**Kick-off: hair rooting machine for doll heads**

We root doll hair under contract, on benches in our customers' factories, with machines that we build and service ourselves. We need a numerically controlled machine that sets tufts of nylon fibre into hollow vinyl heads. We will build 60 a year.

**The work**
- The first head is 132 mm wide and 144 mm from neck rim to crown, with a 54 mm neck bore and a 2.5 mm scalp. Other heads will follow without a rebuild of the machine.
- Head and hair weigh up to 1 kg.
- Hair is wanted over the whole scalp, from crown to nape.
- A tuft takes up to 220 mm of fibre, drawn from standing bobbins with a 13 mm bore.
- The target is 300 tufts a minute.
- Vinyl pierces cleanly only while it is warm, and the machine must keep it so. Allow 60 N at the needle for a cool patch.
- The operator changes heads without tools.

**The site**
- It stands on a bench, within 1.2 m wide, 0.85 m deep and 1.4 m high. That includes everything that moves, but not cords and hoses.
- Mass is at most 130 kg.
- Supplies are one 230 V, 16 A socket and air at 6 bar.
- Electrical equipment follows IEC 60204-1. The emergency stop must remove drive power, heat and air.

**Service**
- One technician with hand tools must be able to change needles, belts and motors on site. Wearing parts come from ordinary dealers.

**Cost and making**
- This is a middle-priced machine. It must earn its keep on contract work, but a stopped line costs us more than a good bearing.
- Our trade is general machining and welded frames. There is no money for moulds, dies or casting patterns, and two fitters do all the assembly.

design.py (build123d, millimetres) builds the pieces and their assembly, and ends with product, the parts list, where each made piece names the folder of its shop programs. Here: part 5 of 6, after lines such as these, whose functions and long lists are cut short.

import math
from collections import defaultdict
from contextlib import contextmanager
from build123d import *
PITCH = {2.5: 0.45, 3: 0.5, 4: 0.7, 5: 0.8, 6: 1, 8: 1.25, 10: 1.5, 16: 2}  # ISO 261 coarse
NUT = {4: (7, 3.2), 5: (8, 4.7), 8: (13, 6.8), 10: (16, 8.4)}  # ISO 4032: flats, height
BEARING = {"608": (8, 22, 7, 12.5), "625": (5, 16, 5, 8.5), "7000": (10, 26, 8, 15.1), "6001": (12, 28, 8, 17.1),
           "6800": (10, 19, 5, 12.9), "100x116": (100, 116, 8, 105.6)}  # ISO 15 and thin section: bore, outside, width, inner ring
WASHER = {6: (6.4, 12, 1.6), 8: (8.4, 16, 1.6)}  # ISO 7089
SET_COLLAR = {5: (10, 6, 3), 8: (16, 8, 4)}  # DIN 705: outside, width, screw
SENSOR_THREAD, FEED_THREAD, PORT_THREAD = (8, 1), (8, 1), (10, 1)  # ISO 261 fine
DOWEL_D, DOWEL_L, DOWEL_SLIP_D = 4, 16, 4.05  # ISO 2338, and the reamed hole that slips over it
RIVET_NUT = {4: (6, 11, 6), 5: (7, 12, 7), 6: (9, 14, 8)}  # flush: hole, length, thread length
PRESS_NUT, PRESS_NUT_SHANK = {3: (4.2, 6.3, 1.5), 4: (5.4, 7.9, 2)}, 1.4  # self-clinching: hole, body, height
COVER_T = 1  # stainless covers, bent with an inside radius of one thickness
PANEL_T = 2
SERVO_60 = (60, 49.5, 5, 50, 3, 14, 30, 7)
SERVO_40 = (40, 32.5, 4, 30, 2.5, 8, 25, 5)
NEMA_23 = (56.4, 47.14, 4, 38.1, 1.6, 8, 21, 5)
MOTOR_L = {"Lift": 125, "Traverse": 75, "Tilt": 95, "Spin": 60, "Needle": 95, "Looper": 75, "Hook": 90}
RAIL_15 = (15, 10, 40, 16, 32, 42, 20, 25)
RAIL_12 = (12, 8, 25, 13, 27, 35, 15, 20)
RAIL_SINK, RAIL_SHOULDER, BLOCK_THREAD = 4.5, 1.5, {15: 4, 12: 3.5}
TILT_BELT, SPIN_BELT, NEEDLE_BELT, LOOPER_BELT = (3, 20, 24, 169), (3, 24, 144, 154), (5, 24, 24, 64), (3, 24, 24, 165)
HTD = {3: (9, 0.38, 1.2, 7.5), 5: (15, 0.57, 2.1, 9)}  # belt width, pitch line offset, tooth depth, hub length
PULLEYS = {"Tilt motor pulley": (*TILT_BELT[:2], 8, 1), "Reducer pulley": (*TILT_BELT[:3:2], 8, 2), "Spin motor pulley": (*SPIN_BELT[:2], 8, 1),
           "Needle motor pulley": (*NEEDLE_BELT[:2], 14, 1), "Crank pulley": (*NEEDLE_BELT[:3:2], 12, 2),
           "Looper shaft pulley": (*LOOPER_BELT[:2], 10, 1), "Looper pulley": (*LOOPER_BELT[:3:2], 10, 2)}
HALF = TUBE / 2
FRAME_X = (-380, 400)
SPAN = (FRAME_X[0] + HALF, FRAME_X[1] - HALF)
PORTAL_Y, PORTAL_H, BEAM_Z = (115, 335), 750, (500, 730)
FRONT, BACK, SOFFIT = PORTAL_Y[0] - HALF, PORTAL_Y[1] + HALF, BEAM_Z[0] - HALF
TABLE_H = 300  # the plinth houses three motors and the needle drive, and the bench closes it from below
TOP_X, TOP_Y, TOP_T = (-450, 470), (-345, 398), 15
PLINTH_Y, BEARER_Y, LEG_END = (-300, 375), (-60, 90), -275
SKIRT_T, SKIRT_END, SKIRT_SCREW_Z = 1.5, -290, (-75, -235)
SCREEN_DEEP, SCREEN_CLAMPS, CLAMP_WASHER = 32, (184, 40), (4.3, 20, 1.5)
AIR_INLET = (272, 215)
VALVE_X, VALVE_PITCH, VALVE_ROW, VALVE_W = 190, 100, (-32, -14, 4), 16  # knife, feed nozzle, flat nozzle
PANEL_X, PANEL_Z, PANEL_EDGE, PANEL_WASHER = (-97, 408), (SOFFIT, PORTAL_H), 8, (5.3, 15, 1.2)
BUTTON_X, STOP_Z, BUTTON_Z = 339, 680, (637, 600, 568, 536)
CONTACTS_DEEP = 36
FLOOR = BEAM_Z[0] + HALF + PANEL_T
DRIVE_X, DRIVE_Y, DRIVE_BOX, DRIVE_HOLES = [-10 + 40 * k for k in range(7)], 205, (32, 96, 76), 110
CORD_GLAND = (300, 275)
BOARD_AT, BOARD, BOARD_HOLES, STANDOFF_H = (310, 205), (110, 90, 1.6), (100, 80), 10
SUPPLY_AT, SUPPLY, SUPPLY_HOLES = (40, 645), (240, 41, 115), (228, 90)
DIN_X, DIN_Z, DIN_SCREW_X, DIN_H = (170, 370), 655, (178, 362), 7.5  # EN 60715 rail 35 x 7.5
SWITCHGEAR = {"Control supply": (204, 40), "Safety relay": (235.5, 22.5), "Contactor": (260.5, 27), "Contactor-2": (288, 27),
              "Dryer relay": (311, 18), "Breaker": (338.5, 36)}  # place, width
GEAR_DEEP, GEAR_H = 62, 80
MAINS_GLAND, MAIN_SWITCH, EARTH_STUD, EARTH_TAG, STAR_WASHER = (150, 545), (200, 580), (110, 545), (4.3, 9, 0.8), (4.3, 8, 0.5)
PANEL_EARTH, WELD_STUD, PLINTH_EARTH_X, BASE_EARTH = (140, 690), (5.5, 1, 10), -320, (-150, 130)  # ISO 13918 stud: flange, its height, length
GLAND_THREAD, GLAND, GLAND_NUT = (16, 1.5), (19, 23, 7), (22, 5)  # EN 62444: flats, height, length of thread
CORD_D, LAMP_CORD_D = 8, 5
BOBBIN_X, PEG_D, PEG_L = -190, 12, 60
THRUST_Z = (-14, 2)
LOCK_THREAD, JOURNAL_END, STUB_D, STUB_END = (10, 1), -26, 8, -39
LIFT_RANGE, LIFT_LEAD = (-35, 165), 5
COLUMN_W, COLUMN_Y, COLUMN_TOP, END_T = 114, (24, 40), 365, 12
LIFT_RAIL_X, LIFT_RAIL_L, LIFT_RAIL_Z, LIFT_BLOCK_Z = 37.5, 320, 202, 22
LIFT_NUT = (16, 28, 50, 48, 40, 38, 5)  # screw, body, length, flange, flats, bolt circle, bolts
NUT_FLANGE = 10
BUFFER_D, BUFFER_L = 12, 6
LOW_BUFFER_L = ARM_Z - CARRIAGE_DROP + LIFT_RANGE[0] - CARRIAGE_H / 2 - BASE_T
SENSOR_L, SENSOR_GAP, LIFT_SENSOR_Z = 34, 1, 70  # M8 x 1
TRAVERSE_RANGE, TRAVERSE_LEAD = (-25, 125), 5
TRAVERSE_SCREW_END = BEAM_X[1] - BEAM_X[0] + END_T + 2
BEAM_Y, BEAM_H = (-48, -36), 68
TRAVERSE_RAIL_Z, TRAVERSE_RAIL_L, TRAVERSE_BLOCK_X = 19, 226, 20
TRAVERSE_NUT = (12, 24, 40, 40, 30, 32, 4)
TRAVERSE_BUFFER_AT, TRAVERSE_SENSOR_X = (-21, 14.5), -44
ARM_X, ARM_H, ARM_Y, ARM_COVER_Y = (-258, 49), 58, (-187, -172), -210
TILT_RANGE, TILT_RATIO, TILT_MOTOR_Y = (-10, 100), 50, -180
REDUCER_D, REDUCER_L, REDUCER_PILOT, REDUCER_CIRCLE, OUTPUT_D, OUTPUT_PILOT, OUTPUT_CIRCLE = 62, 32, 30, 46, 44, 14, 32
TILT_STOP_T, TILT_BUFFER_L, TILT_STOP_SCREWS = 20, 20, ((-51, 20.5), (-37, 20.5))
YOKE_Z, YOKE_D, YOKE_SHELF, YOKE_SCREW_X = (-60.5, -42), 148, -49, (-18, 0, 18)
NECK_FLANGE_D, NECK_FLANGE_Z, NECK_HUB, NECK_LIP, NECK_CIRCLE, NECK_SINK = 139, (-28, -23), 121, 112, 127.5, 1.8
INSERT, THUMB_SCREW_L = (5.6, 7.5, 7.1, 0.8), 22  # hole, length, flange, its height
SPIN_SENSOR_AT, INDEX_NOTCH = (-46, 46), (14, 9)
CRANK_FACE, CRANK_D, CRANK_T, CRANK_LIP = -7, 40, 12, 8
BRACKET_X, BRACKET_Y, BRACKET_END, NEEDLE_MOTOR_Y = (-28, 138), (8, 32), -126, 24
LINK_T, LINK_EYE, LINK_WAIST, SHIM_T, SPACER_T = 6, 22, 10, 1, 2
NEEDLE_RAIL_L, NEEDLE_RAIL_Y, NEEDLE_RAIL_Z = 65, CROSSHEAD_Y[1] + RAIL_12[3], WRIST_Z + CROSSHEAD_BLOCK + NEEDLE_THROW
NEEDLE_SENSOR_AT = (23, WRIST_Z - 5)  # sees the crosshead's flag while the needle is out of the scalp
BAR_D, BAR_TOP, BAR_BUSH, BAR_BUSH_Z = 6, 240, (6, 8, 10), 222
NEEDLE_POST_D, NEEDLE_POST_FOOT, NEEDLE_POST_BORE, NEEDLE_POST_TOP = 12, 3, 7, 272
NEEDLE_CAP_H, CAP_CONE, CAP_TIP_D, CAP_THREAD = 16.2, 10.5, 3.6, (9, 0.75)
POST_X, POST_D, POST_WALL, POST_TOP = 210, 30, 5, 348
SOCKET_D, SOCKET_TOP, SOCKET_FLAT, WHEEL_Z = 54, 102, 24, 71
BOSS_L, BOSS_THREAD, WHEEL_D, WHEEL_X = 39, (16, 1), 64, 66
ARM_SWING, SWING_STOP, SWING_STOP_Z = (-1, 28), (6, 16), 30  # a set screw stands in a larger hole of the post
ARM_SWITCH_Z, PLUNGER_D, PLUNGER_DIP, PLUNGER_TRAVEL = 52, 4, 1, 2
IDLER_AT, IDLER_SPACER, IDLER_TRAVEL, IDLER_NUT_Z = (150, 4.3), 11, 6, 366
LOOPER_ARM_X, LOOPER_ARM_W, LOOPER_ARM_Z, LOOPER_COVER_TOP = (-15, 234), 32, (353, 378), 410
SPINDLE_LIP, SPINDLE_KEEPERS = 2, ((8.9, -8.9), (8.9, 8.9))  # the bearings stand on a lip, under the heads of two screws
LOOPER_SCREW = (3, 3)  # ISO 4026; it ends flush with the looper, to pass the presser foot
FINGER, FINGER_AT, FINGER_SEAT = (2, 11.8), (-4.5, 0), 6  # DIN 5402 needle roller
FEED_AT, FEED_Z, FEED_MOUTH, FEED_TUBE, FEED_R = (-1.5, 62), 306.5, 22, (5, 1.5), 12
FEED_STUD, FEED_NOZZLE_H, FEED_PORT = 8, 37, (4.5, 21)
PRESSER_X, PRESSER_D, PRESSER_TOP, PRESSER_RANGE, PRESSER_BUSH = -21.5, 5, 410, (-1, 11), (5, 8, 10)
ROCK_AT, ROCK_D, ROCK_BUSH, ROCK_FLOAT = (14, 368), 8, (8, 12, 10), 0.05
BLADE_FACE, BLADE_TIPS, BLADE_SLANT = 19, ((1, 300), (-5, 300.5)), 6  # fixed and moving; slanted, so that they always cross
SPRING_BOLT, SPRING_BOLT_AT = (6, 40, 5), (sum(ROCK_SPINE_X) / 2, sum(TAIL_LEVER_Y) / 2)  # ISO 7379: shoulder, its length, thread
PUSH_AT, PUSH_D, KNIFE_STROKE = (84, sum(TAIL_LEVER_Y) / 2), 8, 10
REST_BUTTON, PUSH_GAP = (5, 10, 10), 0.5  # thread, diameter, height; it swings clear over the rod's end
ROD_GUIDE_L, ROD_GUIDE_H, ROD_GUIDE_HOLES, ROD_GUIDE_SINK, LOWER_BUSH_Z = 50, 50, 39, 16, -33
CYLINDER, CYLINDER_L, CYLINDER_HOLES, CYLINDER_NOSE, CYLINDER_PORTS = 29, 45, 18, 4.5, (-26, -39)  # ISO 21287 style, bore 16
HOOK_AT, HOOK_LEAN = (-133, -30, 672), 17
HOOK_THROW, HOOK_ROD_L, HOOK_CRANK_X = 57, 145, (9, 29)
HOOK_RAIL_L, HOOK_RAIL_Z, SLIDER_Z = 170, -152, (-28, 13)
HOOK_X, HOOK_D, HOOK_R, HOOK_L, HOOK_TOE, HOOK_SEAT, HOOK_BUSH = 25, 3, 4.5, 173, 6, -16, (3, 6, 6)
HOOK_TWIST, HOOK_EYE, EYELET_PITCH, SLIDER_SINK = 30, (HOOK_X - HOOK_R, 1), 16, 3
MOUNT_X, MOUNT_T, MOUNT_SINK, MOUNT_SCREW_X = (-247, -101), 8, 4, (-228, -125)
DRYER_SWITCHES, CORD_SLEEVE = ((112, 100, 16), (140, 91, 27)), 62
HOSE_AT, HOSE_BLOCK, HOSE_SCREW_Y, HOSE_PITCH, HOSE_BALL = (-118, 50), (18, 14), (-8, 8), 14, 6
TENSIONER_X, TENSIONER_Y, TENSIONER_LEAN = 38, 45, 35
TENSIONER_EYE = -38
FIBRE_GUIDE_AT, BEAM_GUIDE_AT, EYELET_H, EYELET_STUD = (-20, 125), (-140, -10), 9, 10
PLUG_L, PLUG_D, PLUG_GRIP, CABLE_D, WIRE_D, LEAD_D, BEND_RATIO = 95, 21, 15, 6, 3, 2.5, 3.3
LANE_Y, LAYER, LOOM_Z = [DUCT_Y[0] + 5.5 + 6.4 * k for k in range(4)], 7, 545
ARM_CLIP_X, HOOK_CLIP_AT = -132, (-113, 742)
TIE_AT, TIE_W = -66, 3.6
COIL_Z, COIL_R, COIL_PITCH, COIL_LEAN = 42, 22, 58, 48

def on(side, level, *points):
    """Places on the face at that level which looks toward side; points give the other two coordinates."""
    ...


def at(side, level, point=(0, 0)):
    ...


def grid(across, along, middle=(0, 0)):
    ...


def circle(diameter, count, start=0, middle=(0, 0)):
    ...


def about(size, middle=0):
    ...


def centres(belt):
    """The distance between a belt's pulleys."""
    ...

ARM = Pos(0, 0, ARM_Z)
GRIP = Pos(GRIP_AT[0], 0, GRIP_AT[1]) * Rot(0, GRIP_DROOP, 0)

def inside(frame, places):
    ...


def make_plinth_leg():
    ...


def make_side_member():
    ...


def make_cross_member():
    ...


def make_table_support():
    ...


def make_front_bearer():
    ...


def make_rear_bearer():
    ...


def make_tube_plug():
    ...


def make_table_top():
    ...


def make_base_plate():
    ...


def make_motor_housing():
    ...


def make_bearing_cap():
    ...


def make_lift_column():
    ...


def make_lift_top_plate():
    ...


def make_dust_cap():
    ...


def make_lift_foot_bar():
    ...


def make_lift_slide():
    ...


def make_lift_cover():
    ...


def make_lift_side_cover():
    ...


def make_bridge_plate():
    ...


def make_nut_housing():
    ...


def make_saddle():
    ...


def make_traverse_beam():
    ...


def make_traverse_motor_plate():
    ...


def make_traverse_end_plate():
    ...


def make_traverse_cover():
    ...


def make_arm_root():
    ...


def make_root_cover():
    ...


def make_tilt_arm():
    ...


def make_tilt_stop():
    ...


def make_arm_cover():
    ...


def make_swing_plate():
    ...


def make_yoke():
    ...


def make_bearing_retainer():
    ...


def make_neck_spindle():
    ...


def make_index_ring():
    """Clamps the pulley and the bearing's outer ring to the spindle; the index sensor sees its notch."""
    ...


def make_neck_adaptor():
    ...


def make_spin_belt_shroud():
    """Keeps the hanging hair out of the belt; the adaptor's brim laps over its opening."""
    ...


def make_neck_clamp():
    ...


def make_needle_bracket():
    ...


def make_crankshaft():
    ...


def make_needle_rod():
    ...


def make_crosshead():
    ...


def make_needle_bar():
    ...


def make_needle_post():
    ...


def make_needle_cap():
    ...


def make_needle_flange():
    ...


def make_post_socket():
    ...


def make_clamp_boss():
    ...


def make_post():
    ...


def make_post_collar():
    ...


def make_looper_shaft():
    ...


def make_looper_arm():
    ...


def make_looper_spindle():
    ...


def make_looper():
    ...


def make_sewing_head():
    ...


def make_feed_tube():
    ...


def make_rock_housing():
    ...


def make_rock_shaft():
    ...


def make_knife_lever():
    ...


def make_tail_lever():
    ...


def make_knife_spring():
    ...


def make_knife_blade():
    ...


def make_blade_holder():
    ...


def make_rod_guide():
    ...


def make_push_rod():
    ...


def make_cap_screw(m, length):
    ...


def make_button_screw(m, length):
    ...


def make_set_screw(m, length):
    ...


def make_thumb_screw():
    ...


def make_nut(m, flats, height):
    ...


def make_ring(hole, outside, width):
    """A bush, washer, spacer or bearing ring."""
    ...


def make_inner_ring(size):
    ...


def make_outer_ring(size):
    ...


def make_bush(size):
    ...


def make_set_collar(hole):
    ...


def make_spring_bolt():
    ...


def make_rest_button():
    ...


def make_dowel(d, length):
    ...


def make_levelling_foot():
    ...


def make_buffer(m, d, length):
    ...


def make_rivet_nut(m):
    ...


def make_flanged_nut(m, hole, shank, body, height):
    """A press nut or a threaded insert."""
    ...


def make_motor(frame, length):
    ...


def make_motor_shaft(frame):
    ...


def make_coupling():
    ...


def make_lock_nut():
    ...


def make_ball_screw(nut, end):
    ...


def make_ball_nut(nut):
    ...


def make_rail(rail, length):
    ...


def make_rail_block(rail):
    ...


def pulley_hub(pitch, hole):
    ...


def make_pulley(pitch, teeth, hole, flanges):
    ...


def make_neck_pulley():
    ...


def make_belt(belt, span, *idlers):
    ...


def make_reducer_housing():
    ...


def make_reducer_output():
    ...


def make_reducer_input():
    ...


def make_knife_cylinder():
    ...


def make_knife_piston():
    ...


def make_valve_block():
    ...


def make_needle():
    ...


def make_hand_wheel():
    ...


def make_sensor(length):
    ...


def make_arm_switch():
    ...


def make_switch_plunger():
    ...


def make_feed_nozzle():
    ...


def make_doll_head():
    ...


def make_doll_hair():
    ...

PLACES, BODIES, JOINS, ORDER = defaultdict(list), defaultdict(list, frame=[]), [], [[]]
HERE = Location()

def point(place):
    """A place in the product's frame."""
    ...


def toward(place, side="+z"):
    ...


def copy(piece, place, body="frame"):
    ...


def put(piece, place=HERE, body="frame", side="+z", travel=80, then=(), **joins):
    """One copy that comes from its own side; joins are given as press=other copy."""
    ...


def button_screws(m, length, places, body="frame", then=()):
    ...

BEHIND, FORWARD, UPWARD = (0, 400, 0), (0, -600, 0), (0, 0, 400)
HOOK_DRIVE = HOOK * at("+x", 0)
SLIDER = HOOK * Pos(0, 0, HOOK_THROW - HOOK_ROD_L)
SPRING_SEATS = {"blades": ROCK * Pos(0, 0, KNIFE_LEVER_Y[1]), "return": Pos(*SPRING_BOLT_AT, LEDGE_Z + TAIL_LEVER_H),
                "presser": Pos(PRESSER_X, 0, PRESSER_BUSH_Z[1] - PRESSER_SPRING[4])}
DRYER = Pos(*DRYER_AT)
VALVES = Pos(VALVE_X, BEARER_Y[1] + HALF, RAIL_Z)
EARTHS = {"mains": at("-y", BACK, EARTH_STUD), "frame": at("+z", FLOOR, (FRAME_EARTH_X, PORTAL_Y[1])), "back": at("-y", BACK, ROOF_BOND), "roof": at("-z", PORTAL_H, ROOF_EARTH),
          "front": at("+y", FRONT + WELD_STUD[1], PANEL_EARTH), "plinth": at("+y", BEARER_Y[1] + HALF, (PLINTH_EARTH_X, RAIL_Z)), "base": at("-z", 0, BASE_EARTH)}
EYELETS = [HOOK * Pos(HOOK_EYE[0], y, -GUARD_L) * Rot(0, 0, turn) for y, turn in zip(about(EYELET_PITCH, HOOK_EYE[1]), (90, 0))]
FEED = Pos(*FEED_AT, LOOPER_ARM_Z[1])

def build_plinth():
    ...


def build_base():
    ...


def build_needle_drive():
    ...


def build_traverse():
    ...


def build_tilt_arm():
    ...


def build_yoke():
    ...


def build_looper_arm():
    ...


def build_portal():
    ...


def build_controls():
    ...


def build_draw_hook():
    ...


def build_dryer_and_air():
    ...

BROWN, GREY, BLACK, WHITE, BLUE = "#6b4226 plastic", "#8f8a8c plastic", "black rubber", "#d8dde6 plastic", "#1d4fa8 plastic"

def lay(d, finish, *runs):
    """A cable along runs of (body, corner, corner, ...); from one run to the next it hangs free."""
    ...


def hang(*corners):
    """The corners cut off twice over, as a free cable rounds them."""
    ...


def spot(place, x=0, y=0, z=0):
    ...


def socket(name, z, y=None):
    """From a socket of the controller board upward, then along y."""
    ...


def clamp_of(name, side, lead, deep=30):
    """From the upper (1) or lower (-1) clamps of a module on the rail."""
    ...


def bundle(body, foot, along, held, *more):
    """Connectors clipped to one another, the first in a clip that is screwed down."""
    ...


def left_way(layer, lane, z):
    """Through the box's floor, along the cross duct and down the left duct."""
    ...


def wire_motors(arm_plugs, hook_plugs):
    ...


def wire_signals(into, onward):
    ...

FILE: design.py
def wire_power():
    top = FLOOR + DRIVE_BOX[2]
    for d, finish, y, source in ((WIRE_D, GREY, DRIVE_Y - 44, socket("drives", top + 16)), (WIRE_D, GREY, DRIVE_Y - 21, socket("sync", top + 16)),
                                 *[(4, finish, DRIVE_Y + row, [(x, y, top + 20) for y in (BACK - SUPPLY[1], DRIVE_Y + row + 45)])  # 48 V, cores of 4 mm2
                                   for finish, x, row in (("red plastic", DRIVE_X[3], 28), (BLUE, DRIVE_X[2], 4))]):
        lay(d, finish, ("frame", *source, (DRIVE_X[-1], y, source[-1][2]), (DRIVE_X[-1], y, top)))
        for a, b in zip(DRIVE_X, DRIVE_X[1:]):  # looped on from drive to drive
            lay(d, finish, ("frame", (b, y + 12, top), (b, y + 12, top + 20), (a, y, top + 20), (a, y, top)))
    for a, b, deep in (("Breaker", "Contactor", 8), ("Breaker", "Control supply", 15), ("Contactor", "Contactor-2", 22), ("Contactor-2", "Dryer relay", 29),
                       ("Control supply", "Safety relay", 29), ("Safety relay", "Contactor", 36), ("Safety relay", "Contactor-2", 43)):
        for finish, core in ((BROWN, 0), (BLUE, WIRE_D + 0.5)):
            lay(WIRE_D, finish, ("frame", *clamp_of(a, 1, 11, deep + core), *clamp_of(b, 1, 11, deep + core)[::-1]))
    for a, b, deep in (("Safety relay", "Contactor", 32), ("Contactor", "Contactor-2", 36), ("Contactor-2", "Safety relay", 10)):  # through the mirror contacts
        lay(LEAD_D, BLACK, ("frame", *clamp_of(a, -1, 11, deep), *clamp_of(b, -1, 11, deep)[::-1]))
    start = clamp_of("Contactor-2", -1, 23, 20)
    lay(CABLE_D, BLACK, ("frame", *start, (SUPPLY_AT[0] + SUPPLY[0] / 2 - 13, BACK - 30, start[1][2] + 16)))
    behind, relay = FRONT - PANEL_T + CONTACTS_DEEP, SWITCHGEAR["Safety relay"][0]
    for d, z, level in ((4, STOP_Z, DIN_Z + 15), *[(LEAD_D, BUTTON_Z[2] + k, DIN_Z + k) for k in about(8)]):  # the emergency stop's cable, the reset button's two leads
        lay(d, "yellow plastic", ("frame", (BUTTON_X, behind, z), (BUTTON_X, behind + 30, z), (relay, 260, level), (relay, BACK - GEAR_DEEP, level)))
    x, z = MAINS_GLAND
    lay(CORD_D, BLACK, ("frame", *[(SPAN[1], *corner) for corner in ((600, 4 - TABLE_H), (420, 4 - TABLE_H), (420, z))],
                        (x, 420, z), (x, BACK - 32, z), (MAIN_SWITCH[0] - 14, BACK - 26, MAIN_SWITCH[1] - 6)))
    lay(6, BLACK, ("frame", (MAIN_SWITCH[0] + 14, BACK - 28, MAIN_SWITCH[1]), *clamp_of("Breaker", -1, DIN_Z - GEAR_H / 2 - MAIN_SWITCH[1], 28)[::-1]))
    tags = {name: [spot(place, 4, 0, out) for out in (STAR_WASHER[2] + EARTH_TAG[2], 20)] for name, place in EARTHS.items()}
    (drop, lane, _), *duct = left_way(2, 3, -70)
    back = {name: [tag - (8, 0, 0) for tag in ends] for name, ends in tags.items()}  # a second wire on the same screw
    for start, end in (([(x, BACK, z), (x, BACK - 20, z)], "mains"), (back["mains"], "frame"), ([tags["back"][0], tags["back"][1] - (0, 40, 0)], "roof"),
                       ([back["back"][0], back["back"][1] - (0, 60, 0)], "front"), ([*back["plinth"], tags["base"][1] - (0, 0, 15)], "base"),
                       ([back["frame"][0], back["frame"][1] - (0, 0, 6), (drop, PORTAL_Y[1], FLOOR + 14), (drop, lane, FLOOR + 14), *duct], "plinth")):
        lay(WIRE_D, "green and yellow plastic", ("frame", *start, *tags[end][::-1]))
    grip = DRYER * GRIP
    lay(CORD_D, BLACK, ("frame", *hang(spot(grip, CORD_SLEEVE), spot(grip, CORD_SLEEVE + 40), (362, -10, 380), (372, 50, 400), (320, 120, 462), (*CORD_GLAND, 465), (*CORD_GLAND, 516)),
                   (*CORD_GLAND, 578), *clamp_of("Dryer relay", -1, 22, 20)[::-1]))


def pipe_air():
    inlet = Pos(*AIR_INLET)
    put("Bulkhead union", inlet, travel=40, then=[(0, 300, 0)])
    put("Bulkhead nut", inlet * at("-z", -TOP_T))
    core = inlet * Pos(COIL_R, 0, COIL_Z) * Rot(-COIL_LEAN, 0, 0)
    coil = [spot(core * Rot(0, 0, 30 * k), -COIL_R, 0, COIL_PITCH * k / 12) for k in range(30)]
    lay(CABLE_D, "#f0402a plastic", ("frame", spot(inlet, z=12), *coil, *hang(coil[-1] + (4, 22, -16), (300, 390, 110), (300, 440, 40), (300, 440, -200))))
    lay(CABLE_D, BLUE, ("frame", spot(inlet, z=-26), spot(inlet, z=-66), spot(VALVES, 80, 15, -31), spot(VALVES, 39, 15, -31)))
    for z in CYLINDER_PORTS:
        lay(4, BLUE, ("frame", *[(x, PUSH_AT[1], z - ROD_GUIDE_H) for x in (VALVE_X + VALVE_ROW[0] - VALVE_W / 2, PUSH_AT[0] + CYLINDER / 2 + 11)]))
    duct, port = (SPAN[1] - 9, LANE_Y[1]), spot(FEED, 0, FEED_PORT[1], FEED_PORT[0])
    lay(4, BLUE, ("frame", spot(VALVES, VALVE_ROW[1], 28), spot(VALVES, VALVE_ROW[1], 80), (duct[0], 250, -55), (*duct, -55), (*duct, 509), (duct[0], 255, 509),
                  (85, 255, 509), (85, 255, 400)), ("arm", port + (0, 20, 0), port))
    duct, (x, y) = (SPAN[1] - 9, LANE_Y[0]), HOSE_AT
    lay(CABLE_D, BLUE, ("frame", spot(VALVES, VALVE_ROW[2], 28), spot(VALVES, VALVE_ROW[2], 60), (duct[0], 200, -42), (*duct, -42), (*duct, 500), (duct[0], 245, 500), (x + 30, 200, 500),
                  *hang((x + 4, 150, 460), (x + 2, 85, 460), (x + 18, 66, 430), (x + 38, 70, 388), (x + 35, 74, 336), (x - 9, y - 6, 336), (x - 7, y - 2, 402), (x, y, 425), (x, y, SOFFIT - HOSE_BLOCK[1] - 12))))


def thread_fibre():
    """Over the end of the standing bobbin, through tensioner and draw hook to the feed nozzle; one leg lies blown out past the needle."""
    (front, rear), eye = EYELETS, SLIDER * Pos(*HOOK_EYE, HOOK_SEAT - HOOK_L + 2)
    guides = [Pos(BOBBIN_X, PORTAL_Y[1], BEAM_Z[1] - HALF), Pos(0, PORTAL_Y[0], BEAM_Z[0]) * at("-y", HALF, BEAM_GUIDE_AT), Pos(*FIBRE_GUIDE_AT, SOFFIT)]
    for guide, out in zip(guides, ([BEHIND], [(0, 0, -40), BEHIND], [BEHIND])):
        put("Fibre guide", guide, side="-z", travel=14, then=out)
    arm = Pos(TENSIONER_X, TENSIONER_Y, SOFFIT - 1) * Rot(0, TENSIONER_LEAN, 0)
    lay(0.6, "black plastic",
        ("frame", (BOBBIN_X, PORTAL_Y[1] + 32.5, 560), (BOBBIN_X, PORTAL_Y[1] + 30, 625), *[spot(guide, 0, y, -EYELET_H) for guide in guides for y in (5, -5)],
         *[spot(arm, x, -8.25, z) for x, z in ((-10, 0), (-10, 49), (10, 49), (10, 6))], *[spot(arm, x, 0, TENSIONER_EYE) for x in (6, -4)],
         spot(front, 0, -7, -EYELET_H), spot(front, 0, 3, -EYELET_H), spot(front, 0, 3, -EYELET_H - 3)),
        ("hook", spot(eye, 0, -5, 3), spot(eye, 0, -5), spot(eye, 0, 5), spot(eye, 0, 5, 3)),
        ("frame", spot(rear, 0, -3, -EYELET_H - 3), spot(rear, 0, -3, -EYELET_H), spot(rear, 0, 4, -EYELET_H)),
        ("arm", spot(FEED, -4, -9, FEED_NOZZLE_H + 4), spot(FEED, z=FEED_NOZZLE_H + 4),
         *[(FEED_AT[0], FEED_AT[1] - FEED_R + y, FEED_Z + FEED_R - z) for y, z in circle(2 * FEED_R, 24)[:7]], (FEED_AT[0], BLADE_FACE - 2 * HOOK_THROW, FEED_Z)))


def build_wiring():
    arm_plugs = bundle("traverse", ARM * at("-z", -ARM_H / 2 - COVER_T, (ARM_CLIP_X, sum(ARM_Y) / 2)), 20, 0, ("Twin clip", 21, 55, 14), ("Cross clip", -26, -55, 20))
    hook_plugs = bundle("frame", at("-y", FRONT - MOUNT_T, HOOK_CLIP_AT) * Rot(0, 0, 90 + HOOK_LEAN), 36.5, 1, ("Twin clip", 24, 90, -16))
    wire_motors(arm_plugs, hook_plugs)
    ORDER[-1].append({"put": [copy("Cable tie", HOOK_DRIVE * Pos(0, 0, TIE_AT))], "in_place": "tied"})
    JOINS.append(["Cable tie-1", "Hook motor-1", "tie"])
    wire_signals(*arm_plugs[2])
    wire_power()
    pipe_air()
    thread_fibre()


def build_skirts():
    middle = (sum(FRAME_X) / 2, sum(PLINTH_Y) / 2)
    wide, deep = FRAME_X[1] - FRAME_X[0], PLINTH_Y[1] - PLINTH_Y[0]
    for turn in (0, 90, 180, 270):
        piece, legs, across = ("Side skirt", deep, wide) if turn % 180 else ("Long skirt", wide, deep)
        face = Pos(*middle) * Rot(0, 0, turn) * at("-y", -across / 2 - HALF)
        put(piece, face)
        button_screws(4, 12, inside(face, on("+z", SKIRT_T, *[(x, z) for x in about(legs) for z in SKIRT_SCREW_Z])))


# Made pieces by material and finish
PAINT, BRUSHED = "#b7bfc1 paint", "brushed stainless steel"
MADE = [
    ("mild steel S235", PAINT, "Plinth leg, Side member, Cross member, Table support, Front bearer, Rear bearer, Tube plug, Left upright, Right upright, Rear upright, "
     "Portal tie, Lamp tie, Front top beam, Front low beam, Rear top beam, Rear low beam"),
    ("steel DC01", PAINT, "Long skirt, Side skirt, Control box, Box roof, Back panel"),
    ("phenolic laminate", "#7e2a20 plastic", "Table top"),
    ("stainless steel 304", "stainless steel", "Front panel, Presser foot, Feed tube, Loop guide, Dryer rod, Bearing retainer, Index ring"),
    ("stainless spring steel 301", "stainless steel", "Draw hook"),
    ("stainless steel 304", BRUSHED, "Lift cover, Lift side cover, Traverse cover, Root cover, Arm cover, Looper cover, Hook guard, Guard side"),
    ("stainless steel 303", "stainless steel", "Looper spindle, Looper"),
    ("stainless steel 420", "stainless steel", "Needle bar, Needle cap, Push rod, Rock shaft, Presser bar"),
    ("alloy steel 42CrMo4", "chrome", "Needle post"),
    ("aluminium 6061-T6", "aluminium", "Base plate, Bobbin peg, Motor housing, Bearing cap, Lift top plate, Lift foot bar, Lift slide, Bridge plate, Nut housing, "
     "Traverse beam, Traverse motor plate, Traverse end plate, Arm root, Tilt arm, Tilt stop, Swing plate, Yoke, Neck adaptor, Needle bracket, Needle flange, Looper arm, Rock housing, Rod guide, "
     "Hook plate, Hook end plate, Hook bracket, Hook pillar, Riser plate, Stage base, Mounting plate, Dryer hanger, Dryer stud, Dryer saddle, Dryer strap, Hose mount"),
    ("aluminium 6061-T6", "black anodised aluminium", "Lift column"),
    ("aluminium 6061-T6", "#2f5a48 paint", "Sewing head"),
    ("aluminium 7075-T6", "aluminium", "Saddle, Neck spindle, Crosshead, Needle rod, Hook rod, Hook crank, Hook slider, Knife lever, Tail lever, Blade holder"),
    ("steel C45", "steel", "Crankshaft, Looper shaft"),
    ("spring steel", "black steel", "Knife spring, Presser spring"),
    ("steel C45", "chrome", "Post socket, Clamp boss, Post, Post collar"),
    ("tool steel O1", "steel", "Knife blade"),
    ("acetal (POM)", "white plastic", "Dust cap, Neck clamp"),
    ("PA12", "black plastic", "Spin belt shroud"),
    ("FR4", "green plastic", "Controller board"),
]


def thread(male, d, pitch, start, end, places=(HERE,)):
    """Threads along z at each place."""
    return [{"male": male, "d": d, "pitch": pitch, "from": list((place * Pos(0, 0, start)).position), "to": list((place * Pos(0, 0, end)).position)} for place in places]


def tapped(m, depth, places):
    return thread(False, m, PITCH[m], 0, -depth, places)


def unit(name, material, finish, grams, threads=(), **more):
    return {"bought": name, "material": material, "finish": finish, "grams": grams, **({"threads": threads} if threads else {}), **more}

def list_pieces():
    pieces = {name: {"folder": name.lower().replace(" ", "_"), "material": material, "finish": finish} for material, finish, names in MADE for name in names.split(", ")}
    for name, threads in {
        "Needle post": thread(False, *CAP_THREAD, NEEDLE_POST_TOP, NEEDLE_POST_TOP - 7), "Needle cap": thread(True, *CAP_THREAD, -6, -1.5),
        "Post socket": thread(False, *BOSS_THREAD, 0, -10, on("+x", SOCKET_FLAT, (0, WHEEL_Z))) + thread(False, *SENSOR_THREAD, 0, -12, on("+y", SOCKET_D / 2, (0, ARM_SWITCH_Z))),
        "Clamp boss": thread(True, *BOSS_THREAD, -8, -2) + tapped(10, 20, on("-z", -8)),
        "Lift column": thread(False, *SENSOR_THREAD, 0, COLUMN_Y[0] - COLUMN_Y[1], on("+y", COLUMN_Y[1], (0, LIFT_SENSOR_Z))),
        "Traverse beam": thread(False, *SENSOR_THREAD, 0, BEAM_Y[0] - BEAM_Y[1], on("-y", BEAM_Y[0], (TRAVERSE_SENSOR_X, 0))),
        "Yoke": thread(False, *SENSOR_THREAD, 0, YOKE_SHELF - YOKE_Z[1], on("-z", YOKE_SHELF, SPIN_SENSOR_AT)),
        "Needle bracket": thread(False, *SENSOR_THREAD, 0, BRACKET_Y[0] - BRACKET_Y[1], on("+y", BRACKET_Y[1], NEEDLE_SENSOR_AT)),
        "Push rod": thread(True, 4, PITCH[4], -8, -1.5, on("+z", CYLINDER_NOSE - ROD_GUIDE_H)),
        "Rock housing": thread(False, *FEED_THREAD, 0, -FEED_STUD - 1.5, [FEED]),
    }.items():
        pieces[name]["threads"] = threads
    for name in PLACES:
        kind, _, size = name.partition(" screw M")
        if size:
            pieces[name] = {"bought": {"Cap": "ISO4762", "Button": "ISO7380", "Set": "ISO4026"}[kind] + " M" + size}
    special = {"100x116": ("thin section bearing 100 x 116 x 8, four-point, sealed, 9.4 kN", 67, 49),
               "7000": ("angular contact ball bearing 7000, 10 x 26 x 8, sealed, matched for preload, axial load 3.1 kN", 13, 6)}
    for size in BEARING:
        for k, ring in enumerate(("outer", "inner"), 1):
            pieces[f"Bearing {size} {ring} ring"] = unit(special[size][0], "bearing steel", "ground steel", special[size][k]) if size in special else {"bought": f"BEARING {size}"}
    for axis, (name, grams) in {
        "Lift": ("servo motor 60 mm, 48 V 400 W, 1.27 N m, 3000 rpm, absolute encoder, spring brake 1.5 N m", 1700),
        "Traverse": ("servo motor 60 mm, 48 V 200 W, 0.64 N m, 3000 rpm, absolute encoder", 900),
        "Tilt": ("servo motor 40 mm, 48 V 100 W, 0.32 N m, 3000 rpm, absolute encoder, spring brake 0.32 N m", 650),
        "Spin": ("closed-loop stepper motor NEMA 23, 1.2 N m, 2.8 A, with encoder", 750),
        "Needle": ("servo motor 60 mm, 48 V 400 W, 1.27 N m, 3000 rpm, absolute encoder", 1250),
        "Looper": ("servo motor 60 mm, 48 V 200 W, 0.64 N m, 3000 rpm, single-turn absolute encoder", 900),
        "Hook": ("closed-loop stepper motor NEMA 23, 2 N m, 4 A, with encoder", 1150),
    }.items():
        rotor = 58 if "60 mm" in name else 16
        pieces[f"{axis} motor"] = unit(name, "aluminium", "black paint", grams - rotor)
        pieces[f"{axis} motor shaft"] = unit(name, "steel", "ground steel", rotor)
    for axis, nut, lead, end, grams in (("Lift", LIFT_NUT, LIFT_LEAD, COLUMN_TOP, (570, 220)), ("Traverse", TRAVERSE_NUT, TRAVERSE_LEAD, TRAVERSE_SCREW_END, (235, 137))):
        name = f"ball screw and nut {nut[0]} x {lead}, thread {end - THRUST_Z[1]:g} long, ends machined"
        pieces[f"{axis} screw"] = unit(name, "bearing steel", "bright steel", grams[0], thread(True, nut[0], lead, THRUST_Z[1], end) + thread(True, *LOCK_THREAD, JOURNAL_END, THRUST_Z[0] + 1))
        pieces[f"{axis} ball nut"] = unit(name, "bearing steel", "grey steel", grams[1], thread(False, nut[0], lead, -NUT_FLANGE, nut[2] - NUT_FLANGE))
    for axis, sizes, length, grams in (("Lift", RAIL_15, LIFT_RAIL_L, (340, 59)), ("Traverse", RAIL_12, TRAVERSE_RAIL_L, (146, 34)), ("Hook", RAIL_12, HOOK_RAIL_L, (110, 34)),
                                       ("Needle", RAIL_12, NEEDLE_RAIL_L, (42, 34))):
        name = f"profile rail and carriage miniature {sizes[0]}, standard, {length} long"
        pieces[f"{axis} rail"] = unit(name, "bearing steel", "ground steel", grams[0])
        pieces[f"{axis} rail block"] = unit(name, "bearing steel", "ground steel", grams[1], tapped(3, BLOCK_THREAD[sizes[0]], on("+z", sizes[3], *grid(*sizes[6:]))))
    for name, (pitch, teeth, hole, flanges) in PULLEYS.items():
        hub = pulley_hub(pitch, hole)
        pieces[name] = unit(f"timing pulley HTD {pitch}M, {teeth} teeth, {HTD[pitch][0]} mm belt, bore {hole}" + ", one flange" * (flanges == 1), "aluminium 6061", "aluminium", 14 if pitch == 3 else 55,
                            tapped(4, (hub - hole) / 2, on("+x", hub / 2, (0, HTD[pitch][3] / 2))))
    for name, (pitch, _, _, teeth) in (("Tilt belt", TILT_BELT), ("Spin belt", SPIN_BELT), ("Needle belt", NEEDLE_BELT), ("Looper belt", LOOPER_BELT)):
        pieces[name] = unit(f"timing belt HTD {pitch}M, {HTD[pitch][0]} wide, endless, {pitch * teeth} long, {teeth} teeth", "rubber", "black rubber", 12, flexible=True)
    reducer = f"strain wave reducer, flat unit size 17, {TILT_RATIO} to 1, with input shaft and sealed crossed roller bearing"
    cylinder, screen = "compact air cylinder 16 x 10, double acting, non-rotating rod, with push-in fittings", "touch screen panel computer 7 inch, 24 V 10 W, RS-485"
    hose, plug, head = "segmented air hose 1/4 inch with flat nozzle", "inline circular connector pair, 13 mm, 48 V 13 A", "doll head with rooted nylon hair"
    switch = "plunger limit switch M8x1, 2 NC with positive opening, 24 V 1 A"
    pieces |= {
        **{f"Nut M{m}": {"bought": f"ISO4032 M{m}"} for m in NUT}, "Washer M6": {"bought": "ISO7089 M6"}, "Washer M8": {"bought": "ISO7089 M8"},
        "Dowel pin": {"bought": f"ISO2338 {DOWEL_D}x{DOWEL_L}"},
        "Thumb screw": unit(f"knurled thumb screw M4x{THUMB_SCREW_L}", "steel", "zinc steel", 7, thread(True, 4, PITCH[4], 0, -THUMB_SCREW_L)),
        "Threaded insert": unit("knurled threaded insert M4 with flange", "brass", "brass", 0.9, thread(False, 4, PITCH[4], INSERT[3], -INSERT[1])),
        "Looper finger": unit("hardened needle roller {} x {}".format(*FINGER), "bearing steel", "ground steel", 0.3),
        "Spring bolt": unit("shoulder screw ISO 7379, {} x {}, M{}".format(*SPRING_BOLT), "steel", "black steel", 13, thread(True, 5, PITCH[5], 0, -9.5)),
        "Rest button": unit("hardened rest button M{}, {} x {}, domed".format(*REST_BUTTON), "hardened steel", "black steel", 7, thread(True, 5, PITCH[5], 0, -10)),
        **{f"Set collar {hole}": unit(f"set collar DIN 705 A, {hole} x {outside} x {width}", "steel", "black steel", grams, tapped(m, (outside - hole) / 2, on("-x", -outside / 2, (0, width / 2))))
           for (hole, (outside, width, m)), grams in zip(SET_COLLAR.items(), (2.6, 9))},
        "Idler spacer": unit(f"spacer sleeve 5 x 8 x {IDLER_SPACER}", "steel", "steel", 2.6),
        "Weld stud": unit("weld stud M4 x 10, ISO 13918", "stainless steel 304", "stainless steel", 1.1, thread(True, 4, PITCH[4], 2, WELD_STUD[2])),
        "Panel washer": unit("large washer {} x {} x {}".format(*PANEL_WASHER), "stainless steel", "stainless steel", 1.5),
        "Feed nozzle": unit("pneumatic yarn feed nozzle M8x1, with a sprung yarn clamp that the air opens", "stainless steel", "stainless steel", 30, thread(True, *FEED_THREAD, 0, -FEED_STUD)),
        "Shim ring": unit("shim ring 5 x 8 x 1", "steel", "steel", 0.3),
        "Crank spacer": unit("spacer sleeve 12 x 16 x 10", "steel", "steel", 7),
        "Spindle sleeve": unit("spacer sleeve 10 x 13 x 13", "steel", "steel", 5.4),
        "Spindle spacer": unit("shim ring 10 x 13 x 2", "steel", "steel", 1),
        **{name: unit("sintered bronze bush {} x {} x {}".format(*size), "sintered bronze", "bronze", grams)
           for name, size, grams in (("Presser bush", PRESSER_BUSH, 2.1), ("Knife bush", ROCK_BUSH, 4.3), ("Hook bush", HOOK_BUSH, 0.9))},
        "Needle bar bush": unit("wrapped composite bush {} x {} x {}".format(*BAR_BUSH), "bronze", "bronze", 1.6),
        "Levelling foot": unit("levelling foot M10 x 37, base 38, rubber pad", "steel", "zinc steel", 75, thread(True, 10, PITCH[10], 13, 50)),
        "Tube cap": unit("tube plug 40 x 40", "LDPE", "#b7bfc1 plastic", 6),
        "Buffer": unit(f"polyurethane buffer {BUFFER_D} x {BUFFER_L} with M3 stud", "TPU", "black rubber", 1.5, thread(True, 3, PITCH[3], 0, -6)),
        "Tilt buffer": unit(f"stop pin {BUFFER_D} x {TILT_BUFFER_L} with polyurethane sleeve and M8 stud", "steel", "zinc steel", 18, thread(True, 8, PITCH[8], 0, -16)),
        "Long buffer": unit("stop pin 10 x 48 with rubber buffer and M4 stud", "steel", "black rubber", 25, thread(True, 4, PITCH[4], 0, -8)),
        **{f"Rivet nut M{m}": unit(f"blind rivet nut M{m}, knurled, flush head", "steel", "zinc steel", grams, thread(False, m, PITCH[m], RIVET_NUT[m][2] - RIVET_NUT[m][1], -RIVET_NUT[m][1]))
           for m, grams in ((4, 1.1), (5, 1.5), (6, 3))},
        **{f"Press nut M{m}": unit(f"self-clinching press nut M{m}, knurled", "steel", "zinc steel", grams, thread(False, m, PITCH[m], PRESS_NUT[m][2], -PRESS_NUT_SHANK))
           for m, grams in ((3, 0.4), (4, 0.7))},
        "Standoff": unit("hexagon standoff M3 x 10, male and female", "brass", "brass", 2, thread(True, 3, PITCH[3], 0, -5) + tapped(3, 7, on("+z", STANDOFF_H))),
        "Shaft coupling": unit("flexible shaft coupling with clamp hubs, 30 x 32, bores 8 and 14, 7 N m", "aluminium", "aluminium", 50),
        "Bearing lock nut": unit("precision lock nut M10x1 with locking screw", "steel", "black steel", 12, thread(False, *LOCK_THREAD, 0, -11)),
        "Neck pulley": unit(f"timing pulley HTD 3M, {SPIN_BELT[2]} teeth, 9 mm belt, bore {NECK_HUB}, with fixing holes", "aluminium 6061", "aluminium", 78),
        "Reducer housing": unit(reducer, "steel", "steel", 340, tapped(4, 8, on("+z", 0, *circle(REDUCER_CIRCLE, 6)))),
        "Reducer output": unit(reducer, "steel", "steel", 150, tapped(5, 10, on("-z", -REDUCER_L, *circle(OUTPUT_CIRCLE, 6)))),
        "Reducer input": unit(reducer, "steel", "ground steel", 20),
        "Knife cylinder": unit(cylinder, "aluminium", "aluminium", 85, tapped(4, 8, on("+z", 0, *grid(CYLINDER_HOLES, CYLINDER_HOLES)))),
        "Knife piston": unit(cylinder, "stainless steel", "stainless steel", 14, tapped(4, 10, on("+z", CYLINDER_NOSE))),
        "Valve block": unit("pneumatic manifold with regulator, spring-return dump valve and three solenoid valves, one 5/2 and two 3/2, 24 V 12 W", "aluminium", "aluminium", 540),
        "Hook needle": unit("hair rooting hook needle 1.2, flatted shank 2, hardened", "hardened steel", "chrome", 0.9),
        "Hand wheel": unit("star knob 63, M10 stud with cone point, chromed", "zinc", "chrome", 280, thread(True, 10, PITCH[10], POST_D / 2 + 0.5, WHEEL_X)),
        "Home sensor": unit("inductive proximity sensor M8x1 x 34, 24 V, range 2 mm on all metals", "stainless steel", "stainless steel", 12, thread(True, *SENSOR_THREAD, 0, SENSOR_L)),
        "Arm switch": unit(switch, "stainless steel", "stainless steel", 10, thread(True, *SENSOR_THREAD, PLUNGER_TRAVEL + 0.5, SENSOR_L)),
        "Switch plunger": unit(switch, "hardened steel", "ground steel", 1),
        "Touch screen": unit(screen, "ABS", "#45484c plastic", 500, tapped(4, 9, on("-z", -TOP_T, *grid(*SCREEN_CLAMPS)))),
        "Clamp washer": unit("large washer 4.3 x 20 x 1.5", "steel", "zinc steel", 3.5), "Screen glass": unit(screen, "glass", "#b9c0cc plastic", 35),
        "Emergency stop": unit("emergency stop head 22 mm, 40 mm mushroom, twist release", "PA6", "#b3202a plastic", 28, thread(True, 22, 1.5, 0, -12)),
        "Emergency stop contacts": unit("emergency stop switch contact block, 2 NC, 24 V 3 A", "PA6", "grey plastic", 32, thread(False, 22, 1.5, -PANEL_T, -14)),
        **{name: unit(f"operator head 16 mm, {colour}", "PA6", f"{finish} plastic", 6, thread(True, 16, 1, 0, -12)) for name, colour, finish in (
            ("Stop button", "red", "#a01830"), ("Start button", "green", "#0c8a78"), ("Reset button", "yellow", "#e8a020"), ("Mode selector", "black, two positions", "black"))},
        "Contact block": unit("push button switch contact block 16 mm, 1 NO + 1 NC, 24 V 3 A", "PA6", "grey plastic", 10, thread(False, 16, 1, -PANEL_T, -14)),
        "Servo drive": unit("servo driver module 48 V, 10 A, 30 A peak, RS-485, with brake output, start input, ready contact and safe torque off", "aluminium", "black paint", 380),
        "Stepper drive": unit("closed-loop stepper driver module 48 V, 7 A peak, RS-485, with start input and ready contact", "aluminium", "dark grey paint", 280),
        "Drive supply": unit("enclosed power supply 230 V to 48 V 1000 W, 21 A", "aluminium", "aluminium", 1750),
        "DIN rail": unit("mounting strip EN 60715, 35 x 7.5, 200 long", "steel", "zinc steel", 70),
        "Control supply": unit("power supply 230 V to 24 V 60 W, 2.5 A", "PC V0", "dark grey plastic", 200),
        "Safety relay": unit("safety relay, two channels, three contacts, monitored reset, 24 V", "PC V0", "yellow plastic", 160),
        "Contactor": unit("contactor 230 V 25 A, two poles, with mirror contact, coil 24 V", "PC V0", "light grey plastic", 170),
        "Dryer relay": unit("solid state relay 230 V 10 A with fuse, control 24 V", "PC V0", "black plastic", 110),
        "Breaker": unit("miniature circuit breaker, two poles, 230 V 16 A", "PC V0", "white plastic", 220),
        "Main switch": unit("rotary main switch, two poles, 230 V 20 A", "PA6", "grey plastic", 40, thread(False, 22, 1.5, -PANEL_T, -14)),
        "Main switch knob": unit("operator head 22 mm, red, rotary", "PA6", "#b3202a plastic", 14, thread(True, 22, 1.5, 0, -12)),
        "Toothed washer": unit("toothed lock washer M4", "spring steel", "zinc steel", 0.13),
        "Sensor nut": unit("thin nut M8x1", "brass", "nickel", 2.4, thread(False, *SENSOR_THREAD, 0, 3)),
        "Fan": unit("fan 80 x 25, 24 V 2 W", "PBT", "black plastic", 80),
        "Grommet": unit("rubber grommet, hole 22, wall 2", "rubber", "black rubber", 3),
        "Plate grommet": unit("rubber grommet, hole 22, wall 8", "rubber", "black rubber", 4),
        "Cable gland": unit("nylon cable gland M16 x 1.5 with seal and dome nut, for cords of 7 to 8 mm", "PA6", "black plastic", 6.4, thread(True, *GLAND_THREAD, 0, -GLAND[2])),
        "Gland nut": unit("lock nut M16 x 1.5, nylon", "PA6", "black plastic", 1.3, thread(False, *GLAND_THREAD, 0, GLAND_NUT[1])),
        "Lamp cord grip": unit("strain relief bush, hole 16, cord 5", "PA6", "black plastic", 2),
        "Slot grommet": unit("oblong rubber grommet, hole 42 x 30, wall 2", "rubber", "black rubber", 2),
        "Earth tag": unit("ring terminal M4 for the earth wire", "copper", "tin", 0.35),
        "Inline plug": unit(plug, "PA6", "black plastic", 18), "Plug nuts": unit(plug, "PA6", "#17669c plastic", 7),
        "Cable tie": unit("cable tie 3.6 x 300", "PA6", "white plastic", 1),
        "Plug clip": unit("snap-in clip 18 mm, screw fixing", "PA6", "black plastic", 0.8),
        "Twin clip": unit("twin snap-in clip 18 mm, parallel", "PA6", "black plastic", 1.1), "Cross clip": unit("twin snap-in clip 18 mm, swivelling", "PA6", "black plastic", 1.1),
        "Wiring duct": unit("slotted wiring duct 60 x 30, 470 long", "PVC", "#9db8cc plastic", 130),
        "Duct lid": unit("clip-on lid for wiring duct 60, 470 long", "PVC", "#9db8cc plastic", 65),
        "Cross duct": unit("wiring duct 38 x 30, 227 long", "PVC", "#9db8cc plastic", 60),
        "Work lamp": unit("jointed LED work lamp 24 V 5 W", "ABS", "white plastic", 260),
        "Hair dryer": unit("hair dryer 230 V 1200 W, double insulated, with thermostat and thermal fuse", "PC", "#141216 plastic", 520),
        "Hose nipple": unit(hose, "acetal", "#1a1f66 plastic", 4, thread(True, *PORT_THREAD, 0, -6)), "Hose segment": unit(hose, "acetal", "#1a35a8 plastic", 1.6),
        "Nozzle adaptor": unit(hose, "acetal", "#f06a30 plastic", 2), "Nozzle tube": unit(hose, "acetal", "white plastic", 8), "Flat nozzle": unit(hose, "acetal", "#cc0f2c plastic", 16),
        "Push-in fitting": unit("push-in pneumatic fitting M10x1, 6 mm tube, straight, 10 bar", "brass", "nickel", 12, thread(True, *PORT_THREAD, 0, -6)),
        "Bulkhead union": unit("push-in pneumatic bulkhead union M14x1, 6 mm tube, 10 bar", "brass", "nickel", 36, thread(True, 14, 1, 0, -26)),
        "Bulkhead nut": unit("thin nut M14x1", "brass", "nickel", 6, thread(False, 14, 1, 0, 5)),
        "Fibre guide": unit("yarn guide with ceramic eyelet, M4 stud", "steel", "zinc steel", 2, thread(True, 4, PITCH[4], 0, EYELET_STUD)),
        "Fibre tensioner": unit("disc yarn tensioner on a bracket, with break sensor 24 V", "steel", "black paint", 90),
        "Bobbin": unit("bobbin of nylon doll hair", "PA6", "black plastic", 250, prop=True),
        "Doll head": unit(head, "PVC", "#e2a78f plastic", 150, prop=True), "Doll hair": unit(head, "PA6", "#121116 plastic", 110, prop=True),
    }
    return pieces


def joint(name, kind, fixed, moving, place, side="+z", **more):
    return {"name": name, "type": kind, "on": fixed, "moves": moving, "at": point(place), "axis": toward(place, side), **more}


def drive(name, axis, rated, peak, speed, brake=False):
    return {"joint": name, "by": [f"{axis} motor-1", f"{axis} motor shaft-1"], "rated": rated, "peak": peak, "speed": speed, "brake": brake}


def spring(name, seat, sizes, bodies):
    return {"copy": name, "from": [bodies[0], point(SPRING_SEATS[seat])], "to": [bodies[1], point(SPRING_SEATS[seat] * Pos(0, 0, sizes[4]))]}


def tuft(count):
    """The hook draws with the nozzle's clamp shut; then the air is on until the knife has cut, and keeps the fibre taut while it is laid in the needle."""
    done = 360 * (count - 1)
    return [{"move": move, "seconds": 0.3} for move in (
        {"hook": done + 180}, {"hook": done + 230, "needle": done + 180}, {"hook": done + 260, "looper": done + 200},
        {"hook": done + 360, "needle": done + 360}, {"knife": KNIFE_STROKE}, {"knife": 0, "looper": done + 360})]


def copies(name, piece):
    return [place * piece for place in PLACES[name]]


if __name__ == "__main__":
    for build in (build_plinth, build_base, build_needle_drive, build_traverse, build_tilt_arm, build_yoke, build_looper_arm,
                  build_portal, build_controls, build_draw_hook, build_dryer_and_air, build_wiring, build_skirts):
        build()
    assembly = Compound(children=[
        *copies("Plinth leg", make_plinth_leg()),  # Plinth leg
        *copies("Tube plug", make_tube_plug()),  # Tube plug
        *copies("Side member", make_side_member()),  # Side member
        *copies("Cross member", make_cross_member()),  # Cross member
        *copies("Table support", make_table_support()),  # Table support
        *copies("Front bearer", make_front_bearer()),  # Front bearer
        *copies("Rear bearer", make_rear_bearer()),  # Rear bearer
        *copies("Levelling foot", make_levelling_foot()),  # Levelling foot
        *copies("Nut M10", make_nut(10, *NUT[10])),  # Nut M10
        *copies("Rivet nut M4", make_rivet_nut(4)),  # Rivet nut M4
        *copies("Rivet nut M6", make_rivet_nut(6)),  # Rivet nut M6
        *copies("Valve block", make_valve_block()),  # Valve block
        *copies("Button screw M4x16", make_button_screw(4, 16)),  # Button screw M4x16
        *copies("Table top", make_table_top()),  # Table top
        *copies("Washer M6", make_ring(*WASHER[6])),  # Washer M6
        *copies("Button screw M6x30", make_button_screw(6, 30)),  # Button screw M6x30
        *copies("Base plate", make_base_plate()),  # Base plate
        *copies("Motor housing", make_motor_housing()),  # Motor housing
        *copies("Bearing 7000 outer ring", make_outer_ring("7000")),  # Bearing 7000 outer ring
        *copies("Bearing 7000 inner ring", make_inner_ring("7000")),  # Bearing 7000 inner ring
        *copies("Bearing cap", make_bearing_cap()),  # Bearing cap
        *copies("Cap screw M3x10", make_cap_screw(3, 10)),  # Cap screw M3x10
        *copies("Cap screw M5x20", make_cap_screw(5, 20)),  # Cap screw M5x20
        *copies("Lift foot bar", make_lift_foot_bar()),  # Lift foot bar
        *copies("Cap screw M4x20", make_cap_screw(4, 20)),  # Cap screw M4x20
        *copies("Long buffer", make_buffer(4, 10, LOW_BUFFER_L)),  # Long buffer
        *copies("Lift column", make_lift_column()),  # Lift column
        *copies("Dowel pin", make_dowel(DOWEL_D, DOWEL_L)),  # Dowel pin
        *copies("Lift rail", make_rail(RAIL_15, LIFT_RAIL_L)),  # Lift rail
        *copies("Lift rail block", make_rail_block(RAIL_15)),  # Lift rail block
        *copies("Cap screw M3x12", make_cap_screw(3, 12)),  # Cap screw M3x12
        *copies("Lift slide", make_lift_slide()),  # Lift slide
        *copies("Lift screw", make_ball_screw(LIFT_NUT, COLUMN_TOP)),  # Lift screw
        *copies("Lift ball nut", make_ball_nut(LIFT_NUT)),  # Lift ball nut
        *copies("Lift top plate", make_lift_top_plate()),  # Lift top plate
        *copies("Cap screw M5x16", make_cap_screw(5, 16)),  # Cap screw M5x16
        *copies("Buffer", make_buffer(3, BUFFER_D, BUFFER_L)),  # Buffer
        *copies("Bearing 608 outer ring", make_outer_ring("608")),  # Bearing 608 outer ring
        *copies("Bearing 608 inner ring", make_inner_ring("608")),  # Bearing 608 inner ring
        *copies("Dust cap", make_dust_cap()),  # Dust cap
        *copies("Home sensor", make_sensor(SENSOR_L)),  # Home sensor
        *copies("Sensor nut", make_nut(8, 13, 3)),  # Sensor nut
        *copies("Cap screw M8x20", make_cap_screw(8, 20)),  # Cap screw M8x20
        *copies("Lift cover", make_lift_cover()),  # Lift cover
        *copies("Button screw M3x6", make_button_screw(3, 6)),  # Button screw M3x6
        *copies("Lift side cover", make_lift_side_cover()),  # Lift side cover
        *copies("Post socket", make_post_socket()),  # Post socket
        *copies("Rod guide", make_rod_guide()),  # Rod guide
        *copies("Knife bush", make_bush(ROCK_BUSH)),  # Knife bush
        *copies("Knife cylinder", make_knife_cylinder()),  # Knife cylinder
        *copies("Knife piston", make_knife_piston()),  # Knife piston
        *copies("Cap screw M4x40", make_cap_screw(4, 40)),  # Cap screw M4x40
        *copies("Cap screw M8x75", make_cap_screw(8, 75)),  # Cap screw M8x75
        *copies("Washer M8", make_ring(*WASHER[8])),  # Washer M8
        *copies("Nut M8", make_nut(8, *NUT[8])),  # Nut M8
        *copies("Bearing lock nut", make_lock_nut()),  # Bearing lock nut
        *copies("Shaft coupling", make_coupling()),  # Shaft coupling
        *copies("Lift motor", make_motor(SERVO_60, MOTOR_L["Lift"])),  # Lift motor
        *copies("Lift motor shaft", make_motor_shaft(SERVO_60)),  # Lift motor shaft
        *copies("Needle bracket", make_needle_bracket()),  # Needle bracket
        *copies("Needle rail", make_rail(RAIL_12, NEEDLE_RAIL_L)),  # Needle rail
        *copies("Needle rail block", make_rail_block(RAIL_12)),  # Needle rail block
        *copies("Bearing 6001 outer ring", make_outer_ring("6001")),  # Bearing 6001 outer ring
        *copies("Bearing 6001 inner ring", make_inner_ring("6001")),  # Bearing 6001 inner ring
        *copies("Button screw M4x8", make_button_screw(4, 8)),  # Button screw M4x8
        *copies("Crankshaft", make_crankshaft()),  # Crankshaft
        *copies("Crank spacer", make_ring(12.1, 16, CRANK_LIP + SPACER_T)),  # Crank spacer
        *copies("Crank pulley", make_pulley(*PULLEYS["Crank pulley"])),  # Crank pulley
        *copies("Set screw M4x5", make_set_screw(4, 5)),  # Set screw M4x5
        *copies("Nut M5", make_nut(5, *NUT[5])),  # Nut M5
        *copies("Needle motor", make_motor(SERVO_60, MOTOR_L["Needle"])),  # Needle motor
        *copies("Needle motor shaft", make_motor_shaft(SERVO_60)),  # Needle motor shaft
        *copies("Needle motor pulley", make_pulley(*PULLEYS["Needle motor pulley"])),  # Needle motor pulley
        *copies("Needle belt", make_belt(NEEDLE_BELT, centres(NEEDLE_BELT))),  # Needle belt
        *copies("Crosshead", make_crosshead()),  # Crosshead
        *copies("Shim ring", make_ring(5.1, 8, SHIM_T)),  # Shim ring
        *copies("Needle rod", make_needle_rod()),  # Needle rod
        *copies("Bearing 625 outer ring", make_outer_ring("625")),  # Bearing 625 outer ring
        *copies("Bearing 625 inner ring", make_inner_ring("625")),  # Bearing 625 inner ring
        *copies("Cap screw M5x12", make_cap_screw(5, 12)),  # Cap screw M5x12
        *copies("Cap screw M5x14", make_cap_screw(5, 14)),  # Cap screw M5x14
        *copies("Cap screw M6x20", make_cap_screw(6, 20)),  # Cap screw M6x20
        *copies("Needle flange", make_needle_flange()),  # Needle flange
        *copies("Needle post", make_needle_post()),  # Needle post
        *copies("Needle bar bush", make_bush(BAR_BUSH)),  # Needle bar bush
        *copies("Cap screw M4x10", make_cap_screw(4, 10)),  # Cap screw M4x10
        *copies("Needle bar", make_needle_bar()),  # Needle bar
        *copies("Hook needle", make_needle()),  # Hook needle
        *copies("Set screw M2.5x2.5", make_set_screw(2.5, 2.5)),  # Set screw M2.5x2.5
        *copies("Needle cap", make_needle_cap()),  # Needle cap
        *copies("Traverse beam", make_traverse_beam()),  # Traverse beam
        *copies("Traverse rail", make_rail(RAIL_12, TRAVERSE_RAIL_L)),  # Traverse rail
        *copies("Traverse rail block", make_rail_block(RAIL_12)),  # Traverse rail block
        *copies("Saddle", make_saddle()),  # Saddle
        *copies("Cap screw M3x6", make_cap_screw(3, 6)),  # Cap screw M3x6
        *copies("Nut housing", make_nut_housing()),  # Nut housing
        *copies("Cap screw M5x25", make_cap_screw(5, 25)),  # Cap screw M5x25
        *copies("Bridge plate", make_bridge_plate()),  # Bridge plate
        *copies("Traverse screw", make_ball_screw(TRAVERSE_NUT, TRAVERSE_SCREW_END)),  # Traverse screw
        *copies("Traverse ball nut", make_ball_nut(TRAVERSE_NUT)),  # Traverse ball nut
        *copies("Cap screw M4x16", make_cap_screw(4, 16)),  # Cap screw M4x16
        *copies("Traverse motor plate", make_traverse_motor_plate()),  # Traverse motor plate
        *copies("Traverse end plate", make_traverse_end_plate()),  # Traverse end plate
        *copies("Traverse motor", make_motor(SERVO_60, MOTOR_L["Traverse"])),  # Traverse motor
        *copies("Traverse motor shaft", make_motor_shaft(SERVO_60)),  # Traverse motor shaft
        *copies("Traverse cover", make_traverse_cover()),  # Traverse cover
        *copies("Cap screw M4x12", make_cap_screw(4, 12)),  # Cap screw M4x12
        *copies("Arm root", make_arm_root()),  # Arm root
        *copies("Tilt arm", make_tilt_arm()),  # Tilt arm
        *copies("Nut M4", make_nut(4, *NUT[4])),  # Nut M4
        *copies("Tilt motor", make_motor(SERVO_40, MOTOR_L["Tilt"])),  # Tilt motor
        *copies("Tilt motor shaft", make_motor_shaft(SERVO_40)),  # Tilt motor shaft
        *copies("Reducer housing", make_reducer_housing()),  # Reducer housing
        *copies("Reducer input", make_reducer_input()),  # Reducer input
        *copies("Reducer output", make_reducer_output()),  # Reducer output
        *copies("Tilt motor pulley", make_pulley(*PULLEYS["Tilt motor pulley"])),  # Tilt motor pulley
        *copies("Reducer pulley", make_pulley(*PULLEYS["Reducer pulley"])),  # Reducer pulley
        *copies("Tilt belt", make_belt(TILT_BELT, centres(TILT_BELT))),  # Tilt belt
        *copies("Tilt stop", make_tilt_stop()),  # Tilt stop
        *copies("Cap screw M5x30", make_cap_screw(5, 30)),  # Cap screw M5x30
        *copies("Tilt buffer", make_buffer(8, BUFFER_D, TILT_BUFFER_L)),  # Tilt buffer
        *copies("Root cover", make_root_cover()),  # Root cover
        *copies("Arm cover", make_arm_cover()),  # Arm cover
        *copies("Swing plate", make_swing_plate()),  # Swing plate
        *copies("Yoke", make_yoke()),  # Yoke
        *copies("Bearing 100x116 outer ring", make_outer_ring("100x116")),  # Bearing 100x116 outer ring
        *copies("Bearing 100x116 inner ring", make_inner_ring("100x116")),  # Bearing 100x116 inner ring
        *copies("Bearing retainer", make_bearing_retainer()),  # Bearing retainer
        *copies("Neck spindle", make_neck_spindle()),  # Neck spindle
        *copies("Neck pulley", make_neck_pulley()),  # Neck pulley
        *copies("Cap screw M3x8", make_cap_screw(3, 8)),  # Cap screw M3x8
        *copies("Index ring", make_index_ring()),  # Index ring
        *copies("Button screw M3x16", make_button_screw(3, 16)),  # Button screw M3x16
        *copies("Set screw M3x4", make_set_screw(3, 4)),  # Set screw M3x4
        *copies("Spin motor", make_motor(NEMA_23, MOTOR_L["Spin"])),  # Spin motor
        *copies("Spin motor shaft", make_motor_shaft(NEMA_23)),  # Spin motor shaft
        *copies("Spin motor pulley", make_pulley(*PULLEYS["Spin motor pulley"])),  # Spin motor pulley
        *copies("Spin belt", make_belt(SPIN_BELT, centres(SPIN_BELT))),  # Spin belt
        *copies("Spin belt shroud", make_spin_belt_shroud()),  # Spin belt shroud
        *copies("Neck adaptor", make_neck_adaptor()),  # Neck adaptor
        *copies("Neck clamp", make_neck_clamp()),  # Neck clamp
        *copies("Threaded insert", make_flanged_nut(4, *INSERT)),  # Threaded insert
        *copies("Thumb screw", make_thumb_screw()),  # Thumb screw
        *copies("Doll head", make_doll_head()),  # Doll head
        *copies("Doll hair", make_doll_hair()),  # Doll hair
        *copies("Looper shaft", make_looper_shaft()),  # Looper shaft
        *copies("Looper motor", make_motor(SERVO_60, MOTOR_L["Looper"])),  # Looper motor
        *copies("Looper motor shaft", make_motor_shaft(SERVO_60)),  # Looper motor shaft
        *copies("Post", make_post()),  # Post
        *copies("Post collar", make_post_collar()),  # Post collar
        *copies("Bearing 6800 outer ring", make_outer_ring("6800")),  # Bearing 6800 outer ring
        *copies("Bearing 6800 inner ring", make_inner_ring("6800")),  # Bearing 6800 inner ring
        *copies("Set screw M6x16", make_set_screw(*SWING_STOP)),  # Set screw M6x16
        *copies("Arm switch", make_arm_switch()),  # Arm switch
        *copies("Switch plunger", make_switch_plunger()),  # Switch plunger
        *copies("Clamp boss", make_clamp_boss()),  # Clamp boss
        *copies("Hand wheel", make_hand_wheel()),  # Hand wheel
        *copies("Push rod", make_push_rod()),  # Push rod
        *copies("Looper arm", make_looper_arm()),  # Looper arm
        *copies("Spindle sleeve", make_ring(10.1, 13, LOOPER_ARM_Z[1] - LOOPER_ARM_Z[0] - SPINDLE_LIP - 2 * BEARING["6800"][2])),  # Spindle sleeve
        *copies("Blade holder", make_blade_holder()),  # Blade holder
        *copies("Knife blade", make_knife_blade()),  # Knife blade
        *copies("Button screw M3x8", make_button_screw(3, 8)),  # Button screw M3x8
        *copies("Rock housing", make_rock_housing()),  # Rock housing
        *copies("Cap screw M4x30", make_cap_screw(4, 30)),  # Cap screw M4x30
        *copies("Knife lever", make_knife_lever()),  # Knife lever
        *copies("Knife spring", make_knife_spring()),  # Knife spring
        *copies("Rock shaft", make_rock_shaft()),  # Rock shaft
        *copies("Tail lever", make_tail_lever()),  # Tail lever
        *copies("Set collar 8", make_set_collar(ROCK_D)),  # Set collar 8
        *copies("Rest button", make_rest_button()),  # Rest button
        *copies("Spring bolt", make_spring_bolt()),  # Spring bolt
        *copies("Feed nozzle", make_feed_nozzle()),  # Feed nozzle
        *copies("Feed tube", make_feed_tube()),  # Feed tube
        *copies("Looper spindle", make_looper_spindle()),  # Looper spindle
        *copies("Looper", make_looper()),  # Looper
        *copies("Looper finger", make_dowel(*FINGER)),  # Looper finger
        *copies("Set screw M3x3", make_set_screw(*LOOPER_SCREW)),  # Set screw M3x3
        *copies("Spindle spacer", make_ring(10.1, 13, SPACER_T)),  # Spindle spacer
        *copies("Looper pulley", make_pulley(*PULLEYS["Looper pulley"])),  # Looper pulley
        *copies("Sewing head", make_sewing_head()),  # Sewing head
        *copies("Presser bush", make_bush(PRESSER_BUSH)),  # Presser bush
        *copies("Set collar 5", make_set_collar(PRESSER_D)),  # Set collar 5
